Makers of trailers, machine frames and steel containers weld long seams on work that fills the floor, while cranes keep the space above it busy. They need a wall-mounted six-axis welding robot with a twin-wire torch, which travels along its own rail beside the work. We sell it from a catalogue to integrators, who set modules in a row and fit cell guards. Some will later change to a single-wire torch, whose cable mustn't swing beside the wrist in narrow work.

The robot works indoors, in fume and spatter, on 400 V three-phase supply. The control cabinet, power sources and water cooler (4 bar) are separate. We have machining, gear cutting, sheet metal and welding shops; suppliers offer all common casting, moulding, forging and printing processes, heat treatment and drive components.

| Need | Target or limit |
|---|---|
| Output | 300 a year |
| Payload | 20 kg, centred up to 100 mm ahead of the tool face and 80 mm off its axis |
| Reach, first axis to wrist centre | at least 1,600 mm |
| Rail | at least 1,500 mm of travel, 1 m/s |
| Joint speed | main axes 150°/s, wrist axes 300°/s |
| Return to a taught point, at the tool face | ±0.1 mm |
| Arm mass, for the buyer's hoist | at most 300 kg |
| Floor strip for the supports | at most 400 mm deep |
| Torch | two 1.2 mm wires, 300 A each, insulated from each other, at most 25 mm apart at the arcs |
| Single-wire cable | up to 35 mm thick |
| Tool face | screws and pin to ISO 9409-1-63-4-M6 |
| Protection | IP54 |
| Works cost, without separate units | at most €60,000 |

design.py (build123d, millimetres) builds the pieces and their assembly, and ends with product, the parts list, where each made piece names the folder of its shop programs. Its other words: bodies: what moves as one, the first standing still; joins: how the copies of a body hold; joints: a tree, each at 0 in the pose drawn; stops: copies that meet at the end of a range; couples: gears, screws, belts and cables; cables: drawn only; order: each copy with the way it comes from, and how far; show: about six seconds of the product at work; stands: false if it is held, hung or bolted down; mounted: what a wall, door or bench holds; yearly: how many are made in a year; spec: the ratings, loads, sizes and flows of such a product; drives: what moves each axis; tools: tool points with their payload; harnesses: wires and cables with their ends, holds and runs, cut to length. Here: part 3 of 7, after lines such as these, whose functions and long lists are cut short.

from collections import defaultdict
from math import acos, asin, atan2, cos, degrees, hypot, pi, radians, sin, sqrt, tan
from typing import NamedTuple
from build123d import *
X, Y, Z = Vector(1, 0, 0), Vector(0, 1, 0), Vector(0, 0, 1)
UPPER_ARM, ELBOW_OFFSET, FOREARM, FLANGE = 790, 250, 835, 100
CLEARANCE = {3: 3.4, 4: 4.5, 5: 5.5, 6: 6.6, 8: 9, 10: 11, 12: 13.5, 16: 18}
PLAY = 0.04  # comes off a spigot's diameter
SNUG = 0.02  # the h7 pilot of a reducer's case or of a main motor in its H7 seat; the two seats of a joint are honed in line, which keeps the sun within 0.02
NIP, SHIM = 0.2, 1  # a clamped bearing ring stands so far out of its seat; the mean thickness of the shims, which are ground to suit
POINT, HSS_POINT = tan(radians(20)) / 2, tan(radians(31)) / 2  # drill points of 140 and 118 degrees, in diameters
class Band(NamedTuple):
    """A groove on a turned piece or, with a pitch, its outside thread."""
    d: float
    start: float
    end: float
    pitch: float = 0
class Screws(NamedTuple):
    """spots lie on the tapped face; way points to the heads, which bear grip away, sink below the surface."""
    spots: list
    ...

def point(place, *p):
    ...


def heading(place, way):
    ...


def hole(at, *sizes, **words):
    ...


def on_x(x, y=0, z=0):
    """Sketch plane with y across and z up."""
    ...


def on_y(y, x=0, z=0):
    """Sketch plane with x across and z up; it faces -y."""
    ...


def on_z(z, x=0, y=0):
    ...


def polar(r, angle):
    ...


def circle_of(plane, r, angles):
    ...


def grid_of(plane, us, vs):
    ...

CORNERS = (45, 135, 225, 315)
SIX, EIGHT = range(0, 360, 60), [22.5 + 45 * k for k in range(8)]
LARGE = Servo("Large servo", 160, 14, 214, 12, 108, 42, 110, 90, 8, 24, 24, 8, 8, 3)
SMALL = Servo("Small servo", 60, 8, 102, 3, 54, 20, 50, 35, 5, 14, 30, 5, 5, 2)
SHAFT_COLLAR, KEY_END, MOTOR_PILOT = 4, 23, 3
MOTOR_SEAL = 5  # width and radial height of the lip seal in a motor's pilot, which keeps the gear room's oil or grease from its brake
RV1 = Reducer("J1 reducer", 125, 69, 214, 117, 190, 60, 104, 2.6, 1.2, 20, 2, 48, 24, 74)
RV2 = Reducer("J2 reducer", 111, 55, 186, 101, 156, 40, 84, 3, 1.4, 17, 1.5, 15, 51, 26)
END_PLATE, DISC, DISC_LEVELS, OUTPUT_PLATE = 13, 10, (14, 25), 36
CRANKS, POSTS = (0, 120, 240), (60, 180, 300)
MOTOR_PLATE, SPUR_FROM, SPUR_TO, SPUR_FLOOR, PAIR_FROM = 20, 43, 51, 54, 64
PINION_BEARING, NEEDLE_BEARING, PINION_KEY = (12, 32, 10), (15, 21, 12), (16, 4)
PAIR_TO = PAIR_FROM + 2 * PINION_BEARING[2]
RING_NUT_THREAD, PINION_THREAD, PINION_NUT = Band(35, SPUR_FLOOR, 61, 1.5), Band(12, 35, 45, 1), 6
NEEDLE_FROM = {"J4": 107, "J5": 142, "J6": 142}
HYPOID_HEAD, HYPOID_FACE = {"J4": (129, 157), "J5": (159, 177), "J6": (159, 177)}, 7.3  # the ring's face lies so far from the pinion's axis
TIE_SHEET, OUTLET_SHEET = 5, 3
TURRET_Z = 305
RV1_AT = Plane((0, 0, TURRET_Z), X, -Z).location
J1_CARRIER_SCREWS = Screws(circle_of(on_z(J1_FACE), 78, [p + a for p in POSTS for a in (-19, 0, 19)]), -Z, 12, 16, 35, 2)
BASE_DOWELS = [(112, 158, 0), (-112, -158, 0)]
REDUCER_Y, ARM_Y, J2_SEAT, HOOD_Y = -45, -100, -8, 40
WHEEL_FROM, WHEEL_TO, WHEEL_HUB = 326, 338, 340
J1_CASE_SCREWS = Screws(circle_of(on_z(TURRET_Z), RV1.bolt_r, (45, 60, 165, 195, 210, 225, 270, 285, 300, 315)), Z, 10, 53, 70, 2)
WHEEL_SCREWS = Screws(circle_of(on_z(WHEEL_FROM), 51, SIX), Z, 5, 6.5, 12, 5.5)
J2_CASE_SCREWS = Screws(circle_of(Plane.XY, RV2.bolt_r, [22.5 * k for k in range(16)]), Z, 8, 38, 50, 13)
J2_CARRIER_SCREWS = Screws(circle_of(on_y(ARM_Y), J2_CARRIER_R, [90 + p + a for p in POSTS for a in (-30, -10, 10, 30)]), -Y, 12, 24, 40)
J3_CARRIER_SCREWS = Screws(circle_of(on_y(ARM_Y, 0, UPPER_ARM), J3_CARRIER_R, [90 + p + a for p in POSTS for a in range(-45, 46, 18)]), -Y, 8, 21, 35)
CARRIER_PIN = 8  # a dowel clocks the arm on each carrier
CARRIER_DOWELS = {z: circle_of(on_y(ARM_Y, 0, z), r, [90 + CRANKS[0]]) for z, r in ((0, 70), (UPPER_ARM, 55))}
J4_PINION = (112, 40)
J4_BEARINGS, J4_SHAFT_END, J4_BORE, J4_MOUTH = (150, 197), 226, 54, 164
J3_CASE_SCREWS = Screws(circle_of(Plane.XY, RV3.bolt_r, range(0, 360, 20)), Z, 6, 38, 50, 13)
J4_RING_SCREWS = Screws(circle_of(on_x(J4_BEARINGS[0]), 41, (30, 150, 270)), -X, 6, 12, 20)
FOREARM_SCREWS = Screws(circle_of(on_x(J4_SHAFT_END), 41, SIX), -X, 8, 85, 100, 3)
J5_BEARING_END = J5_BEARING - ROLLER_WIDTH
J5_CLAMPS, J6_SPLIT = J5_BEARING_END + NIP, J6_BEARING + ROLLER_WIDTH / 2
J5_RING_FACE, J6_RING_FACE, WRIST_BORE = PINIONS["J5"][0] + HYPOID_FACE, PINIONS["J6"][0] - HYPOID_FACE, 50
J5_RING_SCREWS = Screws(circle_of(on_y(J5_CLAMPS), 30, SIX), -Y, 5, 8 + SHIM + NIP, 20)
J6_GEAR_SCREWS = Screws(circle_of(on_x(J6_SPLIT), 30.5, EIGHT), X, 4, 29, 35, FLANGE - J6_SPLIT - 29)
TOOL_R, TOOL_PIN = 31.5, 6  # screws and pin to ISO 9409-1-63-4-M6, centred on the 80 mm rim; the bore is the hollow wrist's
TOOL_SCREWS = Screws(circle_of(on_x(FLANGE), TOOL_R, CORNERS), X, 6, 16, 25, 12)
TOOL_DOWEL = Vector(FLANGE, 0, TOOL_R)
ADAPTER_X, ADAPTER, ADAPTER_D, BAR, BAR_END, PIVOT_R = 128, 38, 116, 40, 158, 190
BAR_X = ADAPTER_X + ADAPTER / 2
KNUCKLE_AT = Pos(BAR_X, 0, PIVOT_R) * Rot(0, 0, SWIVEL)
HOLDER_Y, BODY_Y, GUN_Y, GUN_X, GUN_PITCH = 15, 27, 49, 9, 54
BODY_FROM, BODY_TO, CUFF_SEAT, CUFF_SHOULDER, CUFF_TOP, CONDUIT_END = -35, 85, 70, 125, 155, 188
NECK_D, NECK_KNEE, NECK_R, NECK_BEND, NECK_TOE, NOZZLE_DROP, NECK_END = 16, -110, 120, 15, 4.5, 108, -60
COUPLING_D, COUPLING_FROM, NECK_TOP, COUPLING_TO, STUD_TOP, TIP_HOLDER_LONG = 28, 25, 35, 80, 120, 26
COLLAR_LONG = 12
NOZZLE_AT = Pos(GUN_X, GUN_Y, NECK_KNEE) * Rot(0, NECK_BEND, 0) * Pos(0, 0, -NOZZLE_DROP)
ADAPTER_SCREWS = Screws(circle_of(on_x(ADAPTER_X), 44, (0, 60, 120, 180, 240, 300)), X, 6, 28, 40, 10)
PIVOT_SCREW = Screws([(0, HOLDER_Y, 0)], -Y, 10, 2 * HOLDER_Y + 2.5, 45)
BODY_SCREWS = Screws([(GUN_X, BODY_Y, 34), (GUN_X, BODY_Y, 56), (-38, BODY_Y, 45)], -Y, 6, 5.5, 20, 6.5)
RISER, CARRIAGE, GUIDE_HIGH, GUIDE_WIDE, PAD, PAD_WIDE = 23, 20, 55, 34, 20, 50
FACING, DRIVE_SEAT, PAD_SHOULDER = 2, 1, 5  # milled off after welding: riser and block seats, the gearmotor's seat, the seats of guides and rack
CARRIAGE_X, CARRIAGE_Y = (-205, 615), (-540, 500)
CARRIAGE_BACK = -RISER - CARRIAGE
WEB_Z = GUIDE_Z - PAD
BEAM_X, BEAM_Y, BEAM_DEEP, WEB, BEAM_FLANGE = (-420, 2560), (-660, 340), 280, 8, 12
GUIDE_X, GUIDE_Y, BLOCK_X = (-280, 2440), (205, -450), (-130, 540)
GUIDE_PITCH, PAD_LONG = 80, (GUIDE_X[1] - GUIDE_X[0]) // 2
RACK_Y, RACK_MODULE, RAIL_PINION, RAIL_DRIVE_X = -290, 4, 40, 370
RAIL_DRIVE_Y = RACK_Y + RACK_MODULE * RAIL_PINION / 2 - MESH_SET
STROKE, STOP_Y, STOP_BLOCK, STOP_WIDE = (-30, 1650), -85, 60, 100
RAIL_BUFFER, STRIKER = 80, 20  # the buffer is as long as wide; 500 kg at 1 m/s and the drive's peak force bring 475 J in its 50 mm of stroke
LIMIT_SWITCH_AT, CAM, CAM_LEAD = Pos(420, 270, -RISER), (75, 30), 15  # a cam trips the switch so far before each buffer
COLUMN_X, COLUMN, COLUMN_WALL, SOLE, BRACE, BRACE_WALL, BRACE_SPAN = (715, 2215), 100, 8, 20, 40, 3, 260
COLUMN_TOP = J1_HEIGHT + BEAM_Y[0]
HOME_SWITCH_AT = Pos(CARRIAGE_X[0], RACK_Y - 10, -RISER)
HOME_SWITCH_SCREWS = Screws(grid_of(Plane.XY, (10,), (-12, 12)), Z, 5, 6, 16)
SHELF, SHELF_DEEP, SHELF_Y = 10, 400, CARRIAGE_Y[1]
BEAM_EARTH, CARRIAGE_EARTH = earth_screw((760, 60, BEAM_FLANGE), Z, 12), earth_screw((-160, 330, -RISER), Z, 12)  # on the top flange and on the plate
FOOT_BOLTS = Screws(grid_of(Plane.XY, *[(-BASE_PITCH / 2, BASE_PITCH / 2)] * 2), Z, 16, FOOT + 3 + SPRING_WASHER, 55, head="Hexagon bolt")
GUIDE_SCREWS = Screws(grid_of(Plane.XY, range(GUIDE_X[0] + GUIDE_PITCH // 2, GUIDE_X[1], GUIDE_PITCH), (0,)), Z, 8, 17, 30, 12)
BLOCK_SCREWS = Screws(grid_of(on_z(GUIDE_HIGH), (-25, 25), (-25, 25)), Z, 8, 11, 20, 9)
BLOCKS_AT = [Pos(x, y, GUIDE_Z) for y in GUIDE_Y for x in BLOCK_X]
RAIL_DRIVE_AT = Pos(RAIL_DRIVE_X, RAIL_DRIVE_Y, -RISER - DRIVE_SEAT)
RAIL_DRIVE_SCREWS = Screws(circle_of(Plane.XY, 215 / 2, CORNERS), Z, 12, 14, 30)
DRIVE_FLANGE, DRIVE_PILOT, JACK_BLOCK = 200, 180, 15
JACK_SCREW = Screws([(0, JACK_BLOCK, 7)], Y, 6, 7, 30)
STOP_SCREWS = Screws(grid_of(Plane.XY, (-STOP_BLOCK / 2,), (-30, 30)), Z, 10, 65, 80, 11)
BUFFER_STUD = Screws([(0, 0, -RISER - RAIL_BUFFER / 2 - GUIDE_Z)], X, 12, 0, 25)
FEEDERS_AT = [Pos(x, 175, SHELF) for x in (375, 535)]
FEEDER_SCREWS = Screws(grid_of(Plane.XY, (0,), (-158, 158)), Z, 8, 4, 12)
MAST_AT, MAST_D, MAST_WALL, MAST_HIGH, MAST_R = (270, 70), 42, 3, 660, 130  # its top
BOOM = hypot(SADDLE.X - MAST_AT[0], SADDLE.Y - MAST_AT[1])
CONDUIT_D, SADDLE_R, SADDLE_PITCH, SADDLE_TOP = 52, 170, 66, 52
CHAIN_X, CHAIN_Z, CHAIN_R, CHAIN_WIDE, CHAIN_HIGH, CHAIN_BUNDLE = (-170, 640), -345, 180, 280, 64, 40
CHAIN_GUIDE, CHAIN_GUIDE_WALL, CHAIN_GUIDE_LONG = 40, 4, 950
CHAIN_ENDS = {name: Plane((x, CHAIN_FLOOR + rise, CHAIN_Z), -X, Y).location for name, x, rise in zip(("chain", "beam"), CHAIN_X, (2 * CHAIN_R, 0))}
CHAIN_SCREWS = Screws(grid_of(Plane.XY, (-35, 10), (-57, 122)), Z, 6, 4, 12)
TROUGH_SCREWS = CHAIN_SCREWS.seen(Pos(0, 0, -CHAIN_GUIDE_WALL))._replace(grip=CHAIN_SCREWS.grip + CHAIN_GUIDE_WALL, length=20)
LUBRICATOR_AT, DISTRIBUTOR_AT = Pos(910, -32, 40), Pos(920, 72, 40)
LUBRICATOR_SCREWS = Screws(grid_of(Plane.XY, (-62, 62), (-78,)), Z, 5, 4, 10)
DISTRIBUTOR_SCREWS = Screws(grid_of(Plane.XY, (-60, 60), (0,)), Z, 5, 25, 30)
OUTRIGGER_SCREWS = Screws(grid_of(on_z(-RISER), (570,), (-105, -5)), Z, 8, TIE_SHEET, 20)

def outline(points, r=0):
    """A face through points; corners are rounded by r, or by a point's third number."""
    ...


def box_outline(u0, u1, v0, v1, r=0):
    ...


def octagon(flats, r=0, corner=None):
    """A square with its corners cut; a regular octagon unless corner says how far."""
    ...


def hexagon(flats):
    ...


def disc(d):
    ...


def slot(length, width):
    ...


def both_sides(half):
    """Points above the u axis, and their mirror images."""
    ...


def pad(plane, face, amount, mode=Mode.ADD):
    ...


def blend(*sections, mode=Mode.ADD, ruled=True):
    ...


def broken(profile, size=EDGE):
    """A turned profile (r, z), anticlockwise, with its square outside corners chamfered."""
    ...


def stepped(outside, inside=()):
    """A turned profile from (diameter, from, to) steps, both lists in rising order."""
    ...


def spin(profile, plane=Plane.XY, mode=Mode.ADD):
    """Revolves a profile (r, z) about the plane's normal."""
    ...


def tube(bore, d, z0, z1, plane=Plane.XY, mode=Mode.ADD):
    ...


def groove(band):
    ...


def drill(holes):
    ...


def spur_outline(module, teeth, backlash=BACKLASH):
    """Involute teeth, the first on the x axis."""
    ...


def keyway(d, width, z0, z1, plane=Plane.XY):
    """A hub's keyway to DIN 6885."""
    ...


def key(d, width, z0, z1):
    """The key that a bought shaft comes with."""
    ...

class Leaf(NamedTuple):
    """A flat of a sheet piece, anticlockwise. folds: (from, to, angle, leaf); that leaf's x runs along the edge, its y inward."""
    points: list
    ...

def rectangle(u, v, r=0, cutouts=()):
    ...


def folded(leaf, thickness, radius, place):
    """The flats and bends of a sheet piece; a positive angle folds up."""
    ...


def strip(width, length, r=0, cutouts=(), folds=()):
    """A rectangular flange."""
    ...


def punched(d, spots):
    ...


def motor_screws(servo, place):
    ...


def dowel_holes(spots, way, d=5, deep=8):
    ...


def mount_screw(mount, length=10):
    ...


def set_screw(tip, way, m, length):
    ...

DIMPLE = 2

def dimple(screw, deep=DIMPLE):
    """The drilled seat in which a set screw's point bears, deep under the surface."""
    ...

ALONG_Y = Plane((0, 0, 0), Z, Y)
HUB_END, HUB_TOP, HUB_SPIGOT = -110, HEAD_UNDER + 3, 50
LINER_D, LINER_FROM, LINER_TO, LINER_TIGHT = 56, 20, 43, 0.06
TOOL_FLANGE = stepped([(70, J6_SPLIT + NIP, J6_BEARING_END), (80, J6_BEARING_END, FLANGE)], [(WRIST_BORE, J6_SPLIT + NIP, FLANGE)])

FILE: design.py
FLANGE_HOLES = [*J6_GEAR_SCREWS.passed(), *TOOL_SCREWS.tapped(), *dowel_holes([TOOL_DOWEL], X, TOOL_PIN)]


def make_tool_flange():
    with BuildPart() as flange:
        spin(TOOL_FLANGE, on_x(0))
        drill(FLANGE_HOLES)
    return flange.part


LINER = stepped([(LINER_D + LINER_TIGHT, LINER_FROM, LINER_TO)], [(WRIST_BORE, LINER_FROM, LINER_TO)])  # the rear seal runs on it


def make_bore_liner():
    with BuildPart() as liner:
        spin(LINER)
    return liner.part


# =========================================================================================== torch
INSULATOR = stepped([(108, FLANGE - 8, ADAPTER_X), (40 - 2 * PLAY, ADAPTER_X, ADAPTER_X + 3)], [(80 + 2 * PLAY, FLANGE - 8, FLANGE), (25, FLANGE, ADAPTER_X + 3)])
TOOL_WASHER = 1.6  # large washers spread the screws' load on the laminate
TOOL_SEATS = TOOL_SCREWS._replace(grip=TOOL_SCREWS.grip - TOOL_WASHER, sink=TOOL_SCREWS.sink + TOOL_WASHER).passed()
INSULATOR_HOLES = [*[h._replace(d=19) if h.kind == "flat" else h for h in TOOL_SEATS], *ADAPTER_SCREWS.tapped(), hole(TOOL_DOWEL, -X, TOOL_PIN, ADAPTER_X - FLANGE, "ream", True)]


def make_insulating_disc():
    with BuildPart() as insulator:
        spin(INSULATOR, on_x(0))
        drill(INSULATOR_HOLES)
    return insulator.part


SPIGOT_D, SPIGOT, SPIGOT_PLAY, SWIVEL_DIMPLE = 20, 54, 0.2, 6
SWIVEL_SCREW = set_screw((BAR_X, SWIVEL_DIMPLE - SPIGOT_D / 2, BAR_END - 42), -Y, 10, 16)
BRACKET_HOLES = [hole((ADAPTER_X, 0, 0), -X, 40, 4, "bore"), *ADAPTER_SCREWS.passed(), hole((BAR_X, 0, BAR_END), Z, SPIGOT_D, SPIGOT + 1, tip=HSS_POINT),
                 hole((BAR_X, -BAR / 2, BAR_END - 42), -Y, 10, 12, "tap", True)]


def bracket_outline():
    face = (disc(ADAPTER_D) + box_outline(-BAR / 2, BAR / 2, 0, BAR_END)).face()
    return face.fillet_2d(12, face.vertices().filter_by_position(Axis.Y, 40, ADAPTER_D / 2))


def make_torch_bracket():
    with BuildPart() as bracket:
        pad(on_x(ADAPTER_X), bracket_outline(), ADAPTER)
        drill(BRACKET_HOLES)
    return bracket.part


KNUCKLE_SHOULDER, KNUCKLE_FLATS = BAR_END - PIVOT_R, -21
KNUCKLE = broken([(0, KNUCKLE_SHOULDER - SPIGOT), ((SPIGOT_D - SPIGOT_PLAY) / 2, KNUCKLE_SHOULDER - SPIGOT), ((SPIGOT_D - SPIGOT_PLAY) / 2, KNUCKLE_SHOULDER), (22, KNUCKLE_SHOULDER), (22, 10), (19, 16), (12, 21), (0, 21)])
KNUCKLE_HOLES = [hole((0, -HOLDER_Y, 0), -Y, CLEARANCE[PIVOT_SCREW.m], 2 * HOLDER_Y, through=True), *dimple(SWIVEL_SCREW.seen(KNUCKLE_AT.inverse()), SWIVEL_DIMPLE)]


def make_knuckle():
    with BuildPart() as knuckle:
        spin(KNUCKLE)
        pad(on_y(-HOLDER_Y), box_outline(-30, 30, KNUCKLE_FLATS, 30), 10, Mode.SUBTRACT)
        pad(on_y(HOLDER_Y), box_outline(-30, 30, -40, 30), -10, Mode.SUBTRACT)
        drill(KNUCKLE_HOLES)
    return knuckle.part


HOLDER_LEAF = Leaf([(*p, 6) for p in ((-22, -26), (24, -26), (24, 86), (-2, 86), (-2, 36), (-28, 36), (-28, 96), (-52, 96), (-52, 26), (-28, 20))])
HOLDER_HOLES = [*PIVOT_SCREW.tapped(BODY_Y - HOLDER_Y), *BODY_SCREWS.passed()]


def make_torch_holder():
    with BuildPart() as holder:
        pad(on_y(BODY_Y), HOLDER_LEAF.face(), BODY_Y - HOLDER_Y)
        drill(HOLDER_HOLES)
    return holder.part


# Each neck carries its own welding current: body, cuff, collar, sleeve, bush and diffuser insulate it from the other, from the nozzle and from the arm.
GUNS, NECK_BORE = {"lead": 1, "trail": -1}, NECK_D + 0.2


def gun_x(gun):
    return GUN_X + GUNS[gun] * GUN_PITCH / 2


GUNS_AT = {gun: Pos(gun_x(gun), GUN_Y) for gun in GUNS}
COUPLINGS_AT = {gun: GUNS_AT[gun] * Rot(0, 0, 90 - 90 * side) for gun, side in GUNS.items()}  # x points to the body's nearer end
NECK_SCREW = set_screw((COUPLING_D / 2 - DIMPLE, 0, 56), X, 6, 12)._replace(sink=7)  # it is live, so it lies deep
CUFF_THREAD, CUFF_SPIGOT, CUFF_BORE = Band(36, CUFF_SEAT, BODY_TO - 3, 1.5), 44, 30  # the cuff slides down over nut, hoses and clamps
CUFF_GROOVES = [Band(CUFF_THREAD.d - 2, CUFF_THREAD.end, BODY_TO), Band(CUFF_SPIGOT - 1.6, CUFF_SHOULDER + 5, CUFF_SHOULDER + 10)]  # the clamp draws the conduit into the second
BODY_HALF, GROOVE, GROOVE_DEEP = 58, (100, 4), 1.5
BODY_LEAF = rectangle((GUN_X - BODY_HALF, GUN_X + BODY_HALF), (BODY_FROM, BODY_TO), 8)
GROOVES = [Plane((x, BODY_Y, (BODY_FROM + BODY_TO) / 2), Z, Y) for x in range(32, 64, 7)]
FACE_SCREWS = Screws(grid_of(on_y(BODY_Y + 2), (56,), (-3, 72)), -Y, 4, 0, 12, head="Slotted screw")  # they blank the holes for a seam sensor
CUFF_SEATS = [hole(point(at, 0, 0, BODY_TO), Z, CUFF_THREAD.d, BODY_TO - CUFF_SEAT + 2.5, "tap", fine=CUFF_THREAD.pitch) for at in GUNS_AT.values()]
BODY_HOLES = [*BODY_SCREWS.tapped(), hole((0, BODY_Y, 0), -Y, 12, 2, "flat"), *CUFF_SEATS, *FACE_SCREWS.tapped(), *[hole(s - Y * 2, -Y, 12, 2, "flat") for s in FACE_SCREWS.spots],
              *[hole(point(at, 0, 0, CUFF_SEAT - 5), Z, COUPLING_D, CUFF_SEAT - 5 - BODY_FROM, through=True) for at in GUNS_AT.values()],
              *[hole((GUN_X + side * BODY_HALF, GUN_Y, NECK_SCREW.spots[0].Z), X * side, NECK_SCREW.m, 18, "tap", True) for side in GUNS.values()]]


def make_torch_body():
    with BuildPart() as body:
        pad(on_y(2 * GUN_Y - BODY_Y), BODY_LEAF.face(), 2 * (GUN_Y - BODY_Y))
        for at in GROOVES:
            pad(at, slot(*GROOVE), GROOVE_DEEP, Mode.SUBTRACT)
        drill(BODY_HOLES)
    return body.part


CUFF = broken([(CUFF_BORE / 2, CUFF_SEAT), (CUFF_THREAD.d / 2, CUFF_SEAT), (CUFF_THREAD.d / 2, BODY_TO), (22, BODY_TO), (26.5, BODY_TO + 25), (26.5, CUFF_SHOULDER), (CUFF_SPIGOT / 2, CUFF_SHOULDER),
               (CUFF_SPIGOT / 2, CUFF_TOP), (17, CUFF_TOP), (17, BODY_TO + 14), (CUFF_BORE / 2, BODY_TO + 5)])


def make_cuff():
    with BuildPart() as cuff:
        spin(CUFF)
        for band in CUFF_GROOVES:
            groove(band)
    return cuff.part


def neck_angle(gun):
    return NECK_BEND + GUNS[gun] * NECK_TOE


def neck_at(gun, level):
    """The neck's lower leg where it crosses a level of the nozzle; z points up the leg."""
    knee = Pos(gun_x(gun), GUN_Y, NECK_KNEE) * Rot(0, neck_angle(gun), 0)
    return knee * Pos(0, 0, (level - (NOZZLE_AT.inverse() * knee).position.Z) / cos(radians(NECK_TOE)))


class Pipe(NamedTuple):
    """A tube along a neck, aside of its plane: from a level of the torch to so far above the contact tip's seat."""
    d: float
    wall: float
    aside: float
    top: float
    end: float


# Wire liner and gas go down the core. Water goes down the feed pipe to the tip holder, and comes back between core and neck
NECK, CORE = Pipe(NECK_D, 1.5, 0, NECK_TOP, TIP_HOLDER_LONG), Pipe(6, 0.5, 0, NECK_TOP + 10, TIP_HOLDER_LONG - 2)
FEED_PIPE, SLEEVE = Pipe(2.5, 0.25, 5.2, NECK_TOP + 6, TIP_HOLDER_LONG + 9), Pipe(NECK_D + 2, 1, 0, BODY_FROM - COLLAR_LONG / 2, 70)
BRAZE = 0.1  # play of a brazed socket


def pipe_start(gun, pipe):
    return Vector(gun_x(gun), GUN_Y + pipe.aside, pipe.top)


def pipe_legs(gun, pipe):
    short = NECK_R * tan(radians(neck_angle(gun) / 2))
    return pipe.top - NECK_KNEE - short, (neck_at(gun, NECK_END).position - Vector(gun_x(gun), GUN_Y, NECK_KNEE)).length - pipe.end - short


def make_pipe(gun, pipe):
    start = pipe_start(gun, pipe)
    with BuildPart() as part:
        with BuildLine():
            FilletPolyline(start, (start.X, start.Y, NECK_KNEE), point(neck_at(gun, NECK_END), 0, pipe.aside, pipe.end), radius=NECK_R)
        with BuildSketch(Plane(start, X, Z)):
            Circle(pipe.d / 2)
            Circle(pipe.d / 2 - pipe.wall, mode=Mode.SUBTRACT)
        sweep()
    return part.part


def make_lead_neck():
    return make_pipe("lead", NECK)


def make_trail_neck():
    return make_pipe("trail", NECK)


# The union nut of the conduit's coaxial power cable screws on the stud, and brings current, gas and liner. The water hoses are clamped on a tail at each side.
# The tails stand out of the body for the pincers, and the stud stands above the tails for the spanner
STUD_THREAD, WIRE_WAY, WIRE_WAYS_MEET = Band(10, STUD_TOP - 12, STUD_TOP, 1), CORE.d - 2 * CORE.wall, 72
TAIL_Y, TAIL_D, TAIL_SOCKET, NECK_TAIL, WATER_LEAN = 10.5, 4, 5, 22, 10
STUD_RELIEF = Band(8.4, STUD_THREAD.start - 3, STUD_THREAD.start)
COUPLING = stepped([(COUPLING_D - 0.1, COUPLING_FROM, COUPLING_TO), (STUD_THREAD.d, COUPLING_TO, STUD_TOP)])
COUPLING_BORES = [hole((0, 0, COUPLING_FROM), -Z, NECK_D + BRAZE, NECK_TOP - COUPLING_FROM, "flat"), hole((0, 0, NECK_TOP), -Z, CORE.d + BRAZE, CORE.top - NECK_TOP, "flat"),
                  *[hole((0, 0, z), way, WIRE_WAY, abs(z - WIRE_WAYS_MEET), through=True) for z, way in ((CORE.top, -Z), (STUD_TOP, Z))]]
WATER_Y = TAIL_Y + TAIL_SOCKET / 2 * tan(radians(WATER_LEAN))
COUPLING_HOLES = [*[hole((0, side * WATER_Y, COUPLING_TO), Vector(0, *polar(1, 90 - side * WATER_LEAN)), 3, 29, tip=HSS_POINT) for side in (1, -1)],
                  *[hole((0, side * TAIL_Y, COUPLING_TO), Z, TAIL_D + BRAZE, TAIL_SOCKET, tip=HSS_POINT) for side in (1, -1)],
                  *[hole((0, side * FEED_PIPE.aside, NECK_TOP), -Z, FEED_PIPE.d + BRAZE, 20, tip=HSS_POINT) for side in (1, -1)], *dimple(NECK_SCREW)]


def make_neck_coupling():
    with BuildPart() as coupling:
        spin(COUPLING)
        groove(STUD_RELIEF)
        drill(COUPLING_BORES + COUPLING_HOLES)
    return coupling.part


TIP_THREAD, TIP_SPIGOT = 10, TIP_HOLDER_LONG + 5
DIFFUSER_THREAD, DIFFUSER_RELIEF, DIFFUSER_LONG, BUSH_LIP = Band(14, 0, 6, 1), Band(12.6, 6, 8), 20, 3
TIP_SHOULDER = DIFFUSER_LONG + BUSH_LIP
TIP_HOLDER = stepped([(DIFFUSER_THREAD.d, 0, TIP_SHOULDER), (NECK_D, TIP_SHOULDER, TIP_HOLDER_LONG), (NECK_D - 2 * NECK.wall - BRAZE, TIP_HOLDER_LONG, TIP_SPIGOT)])
TIP_HOLDER_BORES = [hole((0, 0, 0), -Z, 8, TIP_THREAD, "tap"), hole((0, 0, TIP_SPIGOT), Z, CORE.d + BRAZE, TIP_SPIGOT - CORE.end, "flat"), hole((0, 0, CORE.end), Z, WIRE_WAY, CORE.end - TIP_THREAD, through=True)]
GAS_HOLES = [hole((0, DIFFUSER_THREAD.d / 2, TIP_THREAD + 2.5), Y, 3, DIFFUSER_THREAD.d, through=True)]  # into the diffuser


def make_tip_holder():
    with BuildPart() as holder:
        spin(TIP_HOLDER)
        drill(TIP_HOLDER_BORES + GAS_HOLES)
    return holder.part


NECK_COLLAR = stepped([(22, SLEEVE.top, BODY_FROM), (COUPLING_D - 0.1, BODY_FROM, SLEEVE.top + COLLAR_LONG)], [(NECK_BORE, SLEEVE.top, SLEEVE.top + COLLAR_LONG)])


def make_neck_collar():
    with BuildPart() as collar:
        spin(NECK_COLLAR)
    return collar.part


# Two like halves, which the screw between the necks draws into both sleeves.
BRIDGE, BRIDGE_HALF, BRIDGE_GAP = 20, 15, 1.5
BRIDGE_LEAF = Leaf([(-45, BRIDGE_GAP / 2), (45, BRIDGE_GAP / 2), (45, BRIDGE_HALF, 4), (-45, BRIDGE_HALF, 4)], punched(SLEEVE.d - 0.3, [(side * GUN_PITCH / 2, 0) for side in GUNS.values()]))
BRIDGE_SCREW = Screws([(0, BRIDGE_HALF, BRIDGE / 2)], -Y, 5, 2 * BRIDGE_HALF, 40)
BRIDGE_HOLES = [hole(BRIDGE_SCREW.spots[0], Y, CLEARANCE[5], BRIDGE_HALF, through=True)]


def make_neck_bridge():
    return flat_piece(BRIDGE_LEAF, BRIDGE, BRIDGE_HOLES)


NOZZLE_HOLDER, HOLDER_HIGH, NOZZLE_SEAT, NOZZLE_SPIGOT, NOZZLE_END = (74, 42), 34, (58, 28), 10, -98
WATER_PORTS, HOSE_TAIL = [Plane((0, y, 0), X, (0, y, 30)) for y in (-11, 11)], 20
# Each neck slides into a PTFE bush, which ends inside the cooled holder. A ceramic diffuser screws over the tip holder: it shields the bush from arc and spatter,
# and draws the bush's lip on the tip holder's shoulder, which keeps the gas in. Both are wear parts; the legs converge, so the holder can't slide along them
BUSH_D, BUSH_FLANGE, BUSH_SHOULDER, BUSH_TOP = 20, 23, 61.2, 69
NECK_BUSH = stepped([(BUSH_D + 0.05, DIFFUSER_LONG, BUSH_SHOULDER), (BUSH_FLANGE, BUSH_SHOULDER, BUSH_TOP)], [(DIFFUSER_THREAD.d + 0.2, DIFFUSER_LONG, BUSH_TOP)])
BUSH_BORE = [hole((0, 0, BUSH_TOP), Z, NECK_D + 0.1, BUSH_TOP - TIP_SHOULDER, "bore")]
NOZZLE_SCREW, NOZZLE_LEAD = set_screw((0, DIMPLE - NOZZLE_SEAT[1] / 2, -HOLDER_HIGH - 5), -Y, 4, 6), 1
# The two water ports slant together and meet, which closes the cooling circuit
NOZZLE_HOLDER_HOLES = [*[hole(at.position + heading(at, Z), heading(at, Z), BUSH_D, HOLDER_HIGH + 12, "ream", True) for at in (NOZZLE_AT.inverse() * neck_at(gun, 0) for gun in GUNS)],
                       *[hole(at.origin + at.z_dir, at.z_dir, 6, 32, tip=HSS_POINT) for at in WATER_PORTS], *dimple(NOZZLE_SCREW)]


def make_neck_bush():
    with BuildPart() as bush:
        spin(NECK_BUSH)
        drill(BUSH_BORE)
    return bush.part


def make_nozzle_holder():
    with BuildPart() as holder:
        pad(Plane.XY, slot(*NOZZLE_HOLDER), -HOLDER_HIGH)
        pad(on_z(-HOLDER_HIGH), slot(*(size - 0.1 for size in NOZZLE_SEAT)), -NOZZLE_SPIGOT)
        chamfer(holder.faces().sort_by(Axis.Z)[0].edges(), NOZZLE_LEAD)
        drill(NOZZLE_HOLDER_HOLES)
    return holder.part


NOZZLE_STEPS = [((66, 36), -HOLDER_HIGH, -60), ((58, 32), -60, -84), ((46, 26), -84, NOZZLE_END)]
NOZZLE_ROOMS = [(NOZZLE_SEAT, -56), ((50, 24), -74), ((40, 20), NOZZLE_END)]
NOZZLE_HOLES = [hole((0, -18, -HOLDER_HIGH - 5), -Y, 4, 4, "tap", True)]


def make_gas_nozzle():
    with BuildPart() as nozzle:
        for size, start, end in NOZZLE_STEPS:
            pad(on_z(start), slot(*size), end - start)
        for size, end in NOZZLE_ROOMS:
            pad(on_z(end), slot(*size), -end, Mode.SUBTRACT)
        chamfer(nozzle.faces().sort_by(Axis.Z)[-1].inner_wires()[0].edges(), NOZZLE_LEAD)
        drill(NOZZLE_HOLES)
    return nozzle.part


TIP_D, TIP_STUD, TIP_RELIEF, TIP_GUIDE = 10, 8, (6.2, 2.5), -22  # for 1.2 mm wire
TIP_FLATS, TIP_FLATS_TO = 8, -14
CONTACT_TIP = [(0.7, -33), (3, -33), (TIP_D / 2, -20), (TIP_D / 2, 0), (TIP_RELIEF[0] / 2, 0), (TIP_RELIEF[0] / 2, TIP_RELIEF[1]), (4, TIP_RELIEF[1]), (4, TIP_STUD - 0.8), (3.2, TIP_STUD),
               (1.5, TIP_STUD), (1.5, TIP_GUIDE), (0.7, TIP_GUIDE - 0.3)]


def make_contact_tip():
    with BuildPart() as tip:
        spin(CONTACT_TIP)
        for side in (1, -1):
            pad(on_z(TIP_FLATS_TO, 0, side * (TIP_FLATS / 2 + 1)), box_outline(-5, 5, -1, 1), -20, Mode.SUBTRACT)
    return tip.part


# =========================================================================================== carriage and beam
def flat_piece(leaf, thickness, holes=(), level=0):
    with BuildPart() as plate:
        pad(on_z(level), leaf.face(), thickness)
        if holes:
            drill(holes)
    return plate.part


# The riser is welded on, clear of two screws of a guide block; then it, the block seats and the gearmotor's seat are milled true to each other.
RISER_BORE, RISER_COLLAR = 240, 256  # the collar is left unfaced inside the base
RISER_LEAF = Leaf([(-185, -200, 10), (185, -200, 10), (185, 185, 10), (-92, 185, 5), (-92, 171, 5), (-185, 171, 10)], [disc(RISER_BORE)])
RISER_DOWELS = [(y, -x, z) for x, y, z in BASE_DOWELS]
RISER_HOLES = [*FOOT_BOLTS.tapped(RISER), *dowel_holes(RISER_DOWELS, Z, 12, 15)]
# The carriage's weight rests on the upper two blocks by the shoulders of their seats
BLOCK_SEATS = [at * Pos(0, 0, GUIDE_HIGH) * box_outline(-64, 64, -40, 35 if at.position.Y > 0 else 40, 6) for at in BLOCKS_AT]

DRIVE_SEAT_FACE = RAIL_DRIVE_AT * box_outline(*[-DRIVE_FLANGE / 2 - 3, DRIVE_FLANGE / 2 + 3] * 2, 10)
CARRIAGE_LEAF = rectangle(CARRIAGE_X, CARRIAGE_Y, 0, punched(DRIVE_PILOT + 2, [(RAIL_DRIVE_X, RAIL_DRIVE_Y)]))
CARRIAGE_MOUNTS = {name: Plane((x, y, -RISER), polar(1, way), Z) for name, x, y, way in (("switch", 160, -290, 85), ("motor", 300, 300, 130), ("shelf", -90, 470, 100))}
CARRIAGE_HOLES = [*[h for mount in CARRIAGE_MOUNTS.values() for h in mount_screw(mount).tapped()],
                  *[hole(s - Z * RISER, Z, CLEARANCE[16], CARRIAGE, through=True) for s in FOOT_BOLTS.spots], *OUTRIGGER_SCREWS.tapped(CARRIAGE), *CARRIAGE_EARTH.tapped(),
                  *RAIL_DRIVE_SCREWS.seen(RAIL_DRIVE_AT).tapped(CARRIAGE - DRIVE_SEAT), hole(LIMIT_SWITCH_AT.position, Z, 18.5, CARRIAGE, through=True), *HOME_SWITCH_SCREWS.seen(HOME_SWITCH_AT).tapped(),
                  *[h for at in BLOCKS_AT for h in BLOCK_SCREWS.seen(at).passed()]]
SHELF_LEAF = rectangle(CARRIAGE_X, (0, SHELF_DEEP), 0, punched(MAST_D + 0.4, [MAST_AT]))
SHELF_MOUNT = Plane((150, 360, SHELF), X, Z)
SHELF_HOLES = [*[h for at in FEEDERS_AT for h in FEEDER_SCREWS.seen(at).tapped(SHELF)], *mount_screw(SHELF_MOUNT).tapped(SHELF)]
CHAIN_POST_R = 12
CHAIN_POST_HIGH = CHAIN_ENDS["chain"].position.Y - SHELF_Y - SHELF - WEB - CHAIN_POST_R
CHAIN_POST_LEG = Leaf([(0, 0), (0, -CHAIN_POST_HIGH), (CHAIN_WIDE - 75, -CHAIN_POST_HIGH), (CHAIN_WIDE, -40), (CHAIN_WIDE, 0)])
CHAIN_POST_LEAF = Leaf(both_sides([(25, CHAIN_WIDE / 2, 5), (-55, CHAIN_WIDE / 2)]), [], [((-55, CHAIN_WIDE / 2), (-55, -CHAIN_WIDE / 2), -90, CHAIN_POST_LEG)])
BEAM_FLANGES_AT = [Plane((0, y, WEB_Z), X, Y).location for y in (BEAM_Y[0], BEAM_Y[1] - BEAM_FLANGE)]
CHAIN_POST_HOLES = CHAIN_SCREWS.tapped(WEB)
# In the lower flange these holes drain the box.
BEAM_FLANGE_HOLES = [h for screws in (TROUGH_SCREWS.seen(BEAM_FLANGES_AT[1].inverse() * CHAIN_ENDS["beam"]), BEAM_EARTH) for h in screws.tapped(BEAM_FLANGE)]
TROUGH_X, TROUGH_HALF = (-55, CHAIN_GUIDE_LONG - 55), CHAIN_WIDE / 2
TROUGH_SIDE = strip(CHAIN_GUIDE_LONG, CHAIN_GUIDE - 2 * CHAIN_GUIDE_WALL, 5)
CHAIN_GUIDE_LEAF = rectangle(TROUGH_X, (-TROUGH_HALF, TROUGH_HALF), 0, punched(CLEARANCE[6], [(s.X, s.Y) for s in TROUGH_SCREWS.spots]))._replace(
    folds=[(*[(x, -side * TROUGH_HALF) for x in TROUGH_X[::side]], 90, TROUGH_SIDE) for side in (1, -1)])
CAM_X = (STROKE[0] + CAM_LEAD - CAM[0], STROKE[1] - CAM_LEAD)  # from the switch
# It holds the lubricator out beside the carriage, over the stop
OUTRIGGER_X, OUTRIGGER_Y, OUTRIGGER_WIDE, OUTRIGGER_R = 592, -124, 140, 7
OUTRIGGER_LEG = LUBRICATOR_AT.position.Z + RISER - 2 * (TIE_SHEET + OUTRIGGER_R)
OUTRIGGER_FACE = Leaf([(0, 0), (0, -507, 8), (OUTRIGGER_WIDE, -507, 8), (OUTRIGGER_WIDE, -395, 8), (230, -395, 8), (230, -225, 8), (OUTRIGGER_WIDE, -165, 8), (OUTRIGGER_WIDE, 0)])
OUTRIGGER_LEAF = rectangle((550, OUTRIGGER_X), (OUTRIGGER_Y, OUTRIGGER_Y + OUTRIGGER_WIDE), 0, punched(CLEARANCE[8], [(s.X, s.Y) for s in OUTRIGGER_SCREWS.spots]))._replace(folds=[
    ((OUTRIGGER_X, OUTRIGGER_Y), (OUTRIGGER_X, OUTRIGGER_Y + OUTRIGGER_WIDE), 90,
     strip(OUTRIGGER_WIDE, OUTRIGGER_LEG, folds=[((0, -OUTRIGGER_LEG), (OUTRIGGER_WIDE, -OUTRIGGER_LEG), -90, OUTRIGGER_FACE)]))])
OUTRIGGER_HOLES = [*LUBRICATOR_SCREWS.seen(LUBRICATOR_AT).tapped(TIE_SHEET), *DISTRIBUTOR_SCREWS.seen(DISTRIBUTOR_AT).tapped(TIE_SHEET)]
GUSSET_LEAF = Leaf([(0, 0), (0, -140), (20, -140), (340, -20), (340, 0)])
WEB_Y = (BEAM_Y[0] + BEAM_FLANGE, BEAM_Y[1] - BEAM_FLANGE)
WEB_LEAF = rectangle(BEAM_X, WEB_Y)
STOP_PAD_LEAF = rectangle((-STOP_BLOCK - 2, -0.5), (-STOP_WIDE / 2 - 2, STOP_WIDE / 2 + 2), 3)
BEAM_FLANGE_LEAF = rectangle(BEAM_X, (-20, BEAM_DEEP + 20))
BULKHEAD_LEAF = rectangle((WEB, BEAM_DEEP - WEB), WEB_Y, 0, punched(170, [(BEAM_DEEP / 2, y) for y in (-330, -80, 170)]))
ANCHOR, ANCHORS = 20, [(x, y) for x in (-75, 75) for y in (-125, 125)]
SOLE_LEAF = rectangle((-110, 110), (-160, 160), 10, punched(ANCHOR + 2, ANCHORS))
RIB_LEAF, SIDE_RIB_LEAF = (Leaf([(0, 0), (toe, 0), (toe, 12), (12, 120), (0, 120)]) for toe in (100, 50))
PAD_FACE = box_outline(GUIDE_X[0], GUIDE_X[0] + PAD_LONG, -PAD_WIDE / 2, PAD_WIDE / 2)
PAD_SEAT = box_outline(GUIDE_X[0] - 20, GUIDE_X[0] + PAD_LONG + 10, -GUIDE_WIDE / 2, PAD_WIDE / 2 + 2)
PAD_HOLES = [h for h in GUIDE_SCREWS.tapped(PAD) if h.at.X < GUIDE_X[0] + PAD_LONG]


def make_riser_plate():
    with BuildPart() as riser:
        pad(Plane.XY, RISER_LEAF.face(), -RISER)
        tube(RISER_BORE, RISER_COLLAR, 0, FACING)
        drill(RISER_HOLES)
    return riser.part


def make_carriage_plate():
    with BuildPart() as plate:
        pad(on_z(CARRIAGE_BACK), CARRIAGE_LEAF.face(), CARRIAGE)
        for seat in BLOCK_SEATS:
            extrude(seat, FACING, dir=-Z, mode=Mode.SUBTRACT)
        extrude(DRIVE_SEAT_FACE, DRIVE_SEAT, dir=Z, mode=Mode.SUBTRACT)
        drill(CARRIAGE_HOLES)
    return plate.part


def make_striker():  # with the plate's edge it covers the buffer
    return flat_piece(rectangle((0, STRIKER), (-RAIL_BUFFER / 2, RAIL_BUFFER / 2)), CARRIAGE - RAIL_BUFFER)


def make_jack_block():
    return flat_piece(rectangle((-JACK_BLOCK, JACK_BLOCK), (0, JACK_BLOCK)), JACK_BLOCK, JACK_SCREW.tapped(JACK_BLOCK))


def make_limit_cam():
    return flat_piece(rectangle((0, CAM[0]), (-CAM[1] / 2, CAM[1] / 2)), PAD)


def make_outrigger():
    with BuildPart() as outrigger:
        add(folded(OUTRIGGER_LEAF, TIE_SHEET, OUTRIGGER_R, Pos(0, 0, -RISER)))
        drill(OUTRIGGER_HOLES)
    return outrigger.part


def make_shelf():
    return flat_piece(SHELF_LEAF, SHELF, SHELF_HOLES)


def make_gusset():
    return flat_piece(GUSSET_LEAF, SHELF)


def make_chain_post():
    with BuildPart() as post:
        add(folded(CHAIN_POST_LEAF, WEB, CHAIN_POST_R, Pos(0, 0, -WEB)))
        drill(CHAIN_POST_HOLES)
    return post.part


def make_chain_guide():
    with BuildPart() as guide:
        add(folded(CHAIN_GUIDE_LEAF, CHAIN_GUIDE_WALL, CHAIN_GUIDE_WALL, Pos(0, 0, -CHAIN_GUIDE_WALL)))
    return guide.part


def make_stop_pad():
    return flat_piece(STOP_PAD_LEAF, PAD, STOP_SCREWS.tapped(PAD), -PAD)


def make_beam_web():
    return flat_piece(WEB_LEAF, WEB)


def make_beam_flange():
    return flat_piece(BEAM_FLANGE_LEAF, BEAM_FLANGE, BEAM_FLANGE_HOLES)


def make_bulkhead():
    return flat_piece(BULKHEAD_LEAF, WEB)


def make_foot_plate():
    return flat_piece(SOLE_LEAF, SOLE)


def make_foot_rib():
    return flat_piece(RIB_LEAF, WEB)


def make_side_rib():
    return flat_piece(SIDE_RIB_LEAF, WEB)


def square_tube(side, wall):
    return (box_outline(*[-side / 2, side / 2] * 2, 2 * wall) - box_outline(*[wall - side / 2, side / 2 - wall] * 2, wall)).face()


def make_column():
    with BuildPart() as column:
        pad(on_z(SOLE), square_tube(COLUMN, COLUMN_WALL), COLUMN_TOP - SOLE)
    return column.part


BRACE_HALF = BRACE_SPAN / sqrt(2)


def make_brace():
    with BuildPart() as brace:
        pad(on_x(-2 * BRACE_HALF), square_tube(BRACE, BRACE_WALL), 4 * BRACE_HALF)
        pad(on_z(-BRACE), outline([(0, BRACE_HALF), (-2 * BRACE_HALF, -BRACE_HALF), (2 * BRACE_HALF, -BRACE_HALF)]), 2 * BRACE, Mode.INTERSECT)
    return brace.part


def make_guide_pad():
    """Faced and tapped on the welded beam, so that guides and rack lie true, each on its shoulder."""
    with BuildPart() as guide_pad:
        pad(on_z(-PAD), PAD_FACE, PAD + PAD_SHOULDER)
        pad(Plane.XY, PAD_SEAT, PAD_SHOULDER, Mode.SUBTRACT)
        drill(PAD_HOLES)
    return guide_pad.part


STOP_HOLES = [*STOP_SCREWS.passed(), *BUFFER_STUD.tapped()]


def make_stop_block():
    with BuildPart() as block:
        pad(Plane.XY, box_outline(-STOP_BLOCK, 0, -STOP_WIDE / 2, STOP_WIDE / 2), STOP_SCREWS.grip + STOP_SCREWS.sink)
        drill(STOP_HOLES)
    return block.part


BOOM_END = BOOM + 30
MAST_HOLES = [hole((BOOM, 0, MAST_HIGH + MAST_D / 2), Z, CLEARANCE[6], MAST_D, through=True)]


def make_mast():
    with BuildPart() as mast:
        with BuildLine(Plane.XZ):
            FilletPolyline((0, 0), (0, MAST_HIGH), (BOOM_END, MAST_HIGH), radius=MAST_R)
        with BuildSketch():
            Circle(MAST_D / 2)
            Circle(MAST_D / 2 - MAST_WALL, mode=Mode.SUBTRACT)
        sweep()
        drill(MAST_HOLES)
    return mast.part


SADDLE_BORE = CONDUIT_D + 4
SADDLE_UNDER = -SADDLE_BORE / 2 - 9


def make_conduit_saddle():
    """Two curved troughs, and a ribbed collar with a lug at each side, which closes round both conduits."""
    bow = Axis((0, 0, -SADDLE_R), X)
    with BuildPart() as saddle:
        for x in (-SADDLE_PITCH / 2, SADDLE_PITCH / 2):
            trough = on_y(0, x) * (disc(SADDLE_BORE + 8) & box_outline(-40, 40, -40, 8)).face()
            revolve(trough.rotate(bow, -28), bow, 56)
        pad(on_y(14), slot(SADDLE_PITCH - 2 * SADDLE_UNDER, -2 * SADDLE_UNDER), 28)
        for y in (-11, 14):
            pad(on_y(y), slot(SADDLE_PITCH - 2 * SADDLE_UNDER + 6, 6 - 2 * SADDLE_UNDER), 3)
        pad(on_z(4), box_outline(*[side * (SADDLE_PITCH / 2 - SADDLE_UNDER + 10) for side in (-1, 1)], -14, 14, 4), 10)
        spin([(0, 20), (13, 20), (11, SADDLE_TOP), (0, SADDLE_TOP)])
        for x in (-SADDLE_PITCH / 2, SADDLE_PITCH / 2):
            revolve((on_y(0, x) * disc(SADDLE_BORE)).rotate(bow, -30), bow, 60, mode=Mode.SUBTRACT)
        drill([hole((0, 0, SADDLE_TOP), Z, CLEARANCE[6], SADDLE_TOP - SADDLE_UNDER, through=True)])
    return saddle.part


# =========================================================================================== bought units
def servo_levels(s):
    """Journal diameter, bearing width, the rear bearing's face and the cap's outer end."""
    journal = 1.25 * s.shaft
    return journal, journal / 2, -round(0.68 * s.length), -s.length - s.plate - s.cap_length


def servo_sockets(s):
    """Mouths of the power and the encoder socket."""
    if s is SMALL:
        return Vector(s.flats / 2 + 9.5, 0, -40), Vector(s.flats / 2 + 6, 11, -96)
    return Vector(0.58 * s.flats, 0, -0.88 * s.length), Vector(0.62 * s.cap, 0, -s.length - s.plate - 0.45 * s.cap_length)


def make_servo_case(s):
    journal, width, rear, _ = servo_levels(s)
    with BuildPart() as case:
        pad(Plane.XY, octagon(s.flats, 0, 0.1 * s.flats - 4), -s.flange)
        pad(on_z(-s.flange), octagon(s.flats - 1.6, 2), rear + s.flange)
        pad(on_z(rear), octagon(s.flats, 2), -s.length - rear)
        pad(Plane.XY, disc(s.pilot - (PLAY if s is SMALL else SNUG)), MOTOR_PILOT)
        if s is SMALL:
            for at, r, long in zip(servo_sockets(s), (8.5, 5.5), (16, 8)):
                pad(Plane(at, X, Z), outline(both_sides([(-13, r, 0), (r, r, r)])), long)
        else:
            pad(on_x(*servo_sockets(s)[0]), disc(0.14 * s.flats + 6), -0.1 * s.flats)
        spin([(0, 4), (journal / 2 + 0.5, 4), (journal / 2 + 0.5, -4), (journal, -4), (journal, -4 - width), (s.flats / 2 - 4, -4 - width), (s.flats / 2 - 4, rear), (journal, rear),
              (journal, rear - width), (s.flats / 2 - 4, rear - width), (s.flats / 2 - 4, -s.length), (0, -s.length)], mode=Mode.SUBTRACT)
        tube(0, journal + 2 * MOTOR_SEAL, MOTOR_PILOT - MOTOR_SEAL, MOTOR_PILOT, mode=Mode.SUBTRACT)
        drill(motor_screws(s, Location()).passed())
        if s is LARGE:  # flutes let a socket key past the brake's housing
            drill([hole(at, -Z, 24, s.length + rear, "flat") for at in circle_of(on_z(-s.length), s.bolt_r, CORNERS)])
    return case.part


def make_servo_stator(s):
    _, width, rear, _ = servo_levels(s)
    ends = 0.09 * s.length
    with BuildPart() as stator:
        tube(0.55 * s.flats, s.flats - 8, rear + ends + 2, -6 - width - ends)
        tube(0.6 * s.flats, 0.82 * s.flats, rear + 2, -6 - width)
    return stator.part


def shaft_screw(s, grip, length):
    return Screws([(0, 0, s.shaft_length)], Z, s.end_screw, grip, length)


def shaft_thread(s):
    return [hole((0, 0, s.shaft_length), Z, s.end_screw, 2.6 * s.end_screw, "tap")]


def make_servo_rotor(s):
    journal, width, rear, end = servo_levels(s)
    ends = 0.09 * s.length
    with BuildPart() as rotor:
        tube(0, journal, end + 0.5 * s.cap_length, SHAFT_COLLAR)
        spin(stepped([(s.shaft - 0.02, SHAFT_COLLAR - 1, s.shaft_length)]))
        tube(0, 1.3 * journal, rear, -4 - width)
        tube(0, 0.55 * s.flats - 2, rear + ends + 2, -6 - width - ends)
        tube(0, 0.66 * s.flats, rear - width - 8, rear - width - 4)  # brake disc
        tube(0, 0.55 * s.cap, end + 0.5 * s.cap_length, end + 0.5 * s.cap_length + 1.5)  # code disc
        key(s.shaft, s.key, SHAFT_COLLAR + 1, min(s.shaft_length - 1, KEY_END))
        drill(shaft_thread(s))
    return rotor.part


def make_servo_bearing(s):
    journal, width, *_ = servo_levels(s)
    with BuildPart() as bearing:
        spin(stepped([(2 * journal, -width, 0)], [(journal + 0.06, -width, 0)]))
    return bearing.part


def make_servo_seal(s):
    journal = servo_levels(s)[0]
    return make_lip_seal(journal, journal + 2 * MOTOR_SEAL, MOTOR_SEAL)


def make_servo_brake(s):
    journal, width, rear, _ = servo_levels(s)
    with BuildPart() as brake:
        tube(journal + 3, s.flats - 12, -s.length + 2, rear - width)
        tube(0, 0.66 * s.flats + 2, rear - width - 8.3, rear - width - 3.7, mode=Mode.SUBTRACT)
    return brake.part


def make_servo_encoder(s):
    level = servo_levels(s)[3] + 0.3 * s.cap_length
    with BuildPart() as encoder:
        tube(0, 0.8 * s.cap, level, level + 1.6)
        pad(on_z(level + 1.6, 0.2 * s.cap), box_outline(-4, 4, -4, 4), 0.2 * s.cap_length - 2.4)
        pad(on_z(level), box_outline(-0.12 * s.cap, 0.12 * s.cap, -0.12 * s.cap, 0.12 * s.cap), -1.5)
    return encoder.part


def make_servo_cap(s):
    foot, end = -s.length - s.plate, servo_levels(s)[3]
    with BuildPart() as cap:
        blend((on_z(-s.length), octagon(s.flats, 2)), (on_z(foot), octagon(s.flats - s.plate / 3, 2)))
        pad(on_z(foot), octagon(s.cap, 3, 0.27 * s.cap), -0.3 * s.cap_length)
        blend(*[(on_z(z), octagon(size * s.cap, 4)) for z, size in ((foot, 0.96), (end + 3, 0.91), (end, 0.86))])
        if s is not SMALL:
            pad(on_x(*servo_sockets(s)[1]), disc(0.04 * s.cap + 13), -0.2 * s.cap)
        tube(0, 0.8 * s.cap, end + 3, -s.length, mode=Mode.SUBTRACT)
        if s is not SMALL:
            drill([hole(at, -Z, 8, 0.7 * s.cap_length, "flat") for at in circle_of(on_z(end), 0.46 * s.cap, CORNERS)])
        if s is LARGE:
            drill([hole(at, -Z, 9, 4, "flat") for at in circle_of(on_z(foot), 0.47 * s.flats, EIGHT[::2])])
        heads = circle_of(on_z(end + 0.7 * s.cap_length), 0.46 * s.cap, CORNERS) * (s is not SMALL) + circle_of(on_z(foot + 4), 0.47 * s.flats, EIGHT[::2]) * (s is LARGE)
        for at in heads:
            pad(Plane(at, X, -Z), disc(7) - hexagon(3), 4)
    return cap.part


def reducer_holes(rv):
    """Holes of the case and of the carrier."""
    if rv is RV1:
        case = J1_CASE_SCREWS._replace(spots=circle_of(on_z(TURRET_Z), RV1.bolt_r, range(0, 360, 15)))
        return case.seen(RV1_AT.inverse()).tapped(), J1_CARRIER_SCREWS.seen(RV1_AT.inverse()).tapped()
    case, carrier, z = (J2_CASE_SCREWS, J2_CARRIER_SCREWS, 0) if rv is RV2 else (J3_CASE_SCREWS, J3_CARRIER_SCREWS, UPPER_ARM)
    seen = carrier_at(z).inverse()
    return case.passed(), carrier.seen(seen).tapped() + dowel_holes([point(seen, at) for at in CARRIER_DOWELS[z]], Z, CARRIER_PIN)


def carrier_at(z):
    return Plane((0, REDUCER_Y, z), Z, -Y).location


def make_reducer_case(rv):
    with BuildPart() as case:
        spin(stepped([(rv.pilot - SNUG, -4, 0), (2 * rv.r, 0, rv.length - (9 if rv is RV1 else 4))],
                     [(rv.pilot - 5, -4, 0), (2 * rv.pin_circle, 0, rv.length - (9 if rv is RV1 else 4))]))
        with BuildSketch(on_z(END_PLATE)):
            with PolarLocations(rv.pin_circle, rv.pins):
                Circle(rv.pin_r)
        extrude(amount=OUTPUT_PLATE - END_PLATE)
        drill(reducer_holes(rv)[0])
    return case.part


def make_reducer_carrier(rv):
    journal = 2 * rv.pin_circle - 16
    with BuildPart() as carrier:
        tube(rv.bore, journal, 0, END_PLATE)
        spin(stepped([(journal, OUTPUT_PLATE, OUTPUT_PLATE + 9), (rv.output - PLAY, OUTPUT_PLATE + 9, rv.length)], [(rv.bore, OUTPUT_PLATE, rv.length)]))
        for at in circle_of(Plane.XY, rv.crank_r, POSTS):
            tube(0, 2 * (rv.window - rv.throw) - 1, END_PLATE, OUTPUT_PLATE, on_z(0, at.X, at.Y))
        drill([hole(at, -Z, 1.2 * rv.window + 0.06, OUTPUT_PLATE + 11, "flat") for at in circle_of(Plane.XY, rv.crank_r, CRANKS)] + reducer_holes(rv)[1])
        if rv is RV1:
            tube(0, 100, 0, 10, mode=Mode.SUBTRACT)
            tube(0, 92, 0, 11, mode=Mode.SUBTRACT)
    return carrier.part


def make_reducer_bearing(bore, outside, width):
    with BuildPart() as bearing:
        spin(stepped([(outside, 0, width)], [(bore + 2 * PLAY, 0, width)]))
    return bearing.part


def make_reducer_disc(rv):
    """A cycloid with one lobe fewer than there are pins."""
    rim, steps = [], 8 * (rv.pins - 1)
    for k in range(steps):
        ring, throw = Vector(*polar(rv.pin_circle, 360 * k / steps)), Vector(*polar(rv.throw, 360 * k * rv.pins / steps))
        rim.append(ring - throw - (ring - throw * rv.pins).normalized() * (rv.pin_r + 0.15))
    with BuildPart() as cycloid:
        lobes = [Edge.make_spline((rim + rim[:1])[k:k + 9], [Z.cross(rim[k]), Z.cross(rim[(k + 8) % steps])]) for k in range(0, steps, 8)]
        pad(Plane.XY, Face(Wire(lobes)), DISC)
        drill([hole(at, -Z, 2 * rv.window, DISC, through=True) for at in circle_of(Plane.XY, rv.crank_r, SIX)] + [hole((0, 0, 0), -Z, rv.bore + 4, DISC, through=True)])
    return cycloid.part


def make_reducer_crank(rv):
    with BuildPart() as crank:
        pad(on_z(-11), Rot(0, 0, 180 + 180 / rv.planet) * spur_outline(rv.module, rv.planet, 0.12), 9)
        tube(0, 1.2 * rv.window, -2, OUTPUT_PLATE + 10)
        for side, level in zip((1, -1), DISC_LEVELS):
            tube(0, 2 * rv.window - 0.08, level - 0.4, level + DISC + 0.4, on_z(0, side * rv.throw))
    return crank.part


def make_input_gear(rv, s, seat):
    """On the motor's shaft; seat is how far the motor's flange lies behind the reducer."""
    with BuildPart() as gear:
        spin(stepped([(1.6 * s.shaft, SHAFT_COLLAR, seat - 11.5)]))
        pad(on_z(seat - 11.5), spur_outline(rv.module, rv.sun, 0.12), 10.5)
        tube(0, s.shaft, SHAFT_COLLAR, s.shaft_length, mode=Mode.SUBTRACT)
        tube(0, CLEARANCE[s.end_screw], 0, seat, mode=Mode.SUBTRACT)
        keyway(s.shaft, s.key, SHAFT_COLLAR, s.shaft_length - 0.5)
    return gear.part


def make_centre_gear():
    with BuildPart() as gear:
        spin(stepped([(80, TURRET_Z - 10, TURRET_Z), (86, TURRET_Z, 318), (116, 318, WHEEL_FROM), (80, WHEEL_FROM, WHEEL_HUB + 9.5)], [(RV1.bore, TURRET_Z - 10, WHEEL_HUB + 9.5)]))
        pad(on_z(TURRET_Z + 1.5), spur_outline(RV1.module, RV1.sun, 0.12) - disc(80), 10.5)
        drill(WHEEL_SCREWS.tapped(8))
    return gear.part


# The hypoid pinions and rings are drawn without their teeth
PINION_KEY_AT = Plane((PINION_BEARING[0] / 2 - 2.5, 0, SPUR_FLOOR), Z, X)


def make_hypoid_pinion(joint):
    (start, end), needle, journal = HYPOID_HEAD[joint], NEEDLE_FROM[joint], PINION_BEARING[0]
    neck = needle + NEEDLE_BEARING[2] + 1
    with BuildPart() as pinion:
        spin(stepped([(journal - 0.02, PINION_THREAD.start, PAIR_FROM), (journal, PAIR_FROM, PAIR_TO), (17, PAIR_TO, needle - 3), (NEEDLE_BEARING[0], needle - 3, neck), (13, neck, start), (14, start, end)]))
        pad(PINION_KEY_AT, slot(*PINION_KEY), PINION_KEY[1], Mode.SUBTRACT)
    return pinion.part


def make_pinion_key():
    with BuildPart() as pinion_key:
        pad(Plane.XY, slot(*PINION_KEY), PINION_KEY[1])
    return pinion_key.part


def make_j4_hypoid_ring():
    face, back = J4_PINION[0] + HYPOID_FACE, J4_BEARINGS[0]
    with BuildPart() as ring:
        spin(stepped([(150, face, back - 6), (107, back - 6, back - SHIM)], [(110, face, back - 12), (62 + PLAY, back - 12, back - SHIM)]), on_x(0))
        drill(J4_RING_SCREWS.passed() + FOREARM_SCREWS.passed())
    return ring.part


WRIST_RING = (92, 118)  # the toothed rim of the J5 and the J6 ring


def make_j5_hypoid_ring():
    web, back = J5_CLAMPS - J5_RING_SCREWS.grip, J5_BEARING_END - SHIM
    with BuildPart() as ring:
        spin(stepped([(WRIST_RING[1], J5_RING_FACE, back - 4), (81, back - 4, back)], [(WRIST_RING[0], J5_RING_FACE, web), (HUB_SPIGOT, web, back)]), ALONG_Y)
        drill(J5_RING_SCREWS.passed())
    return ring.part
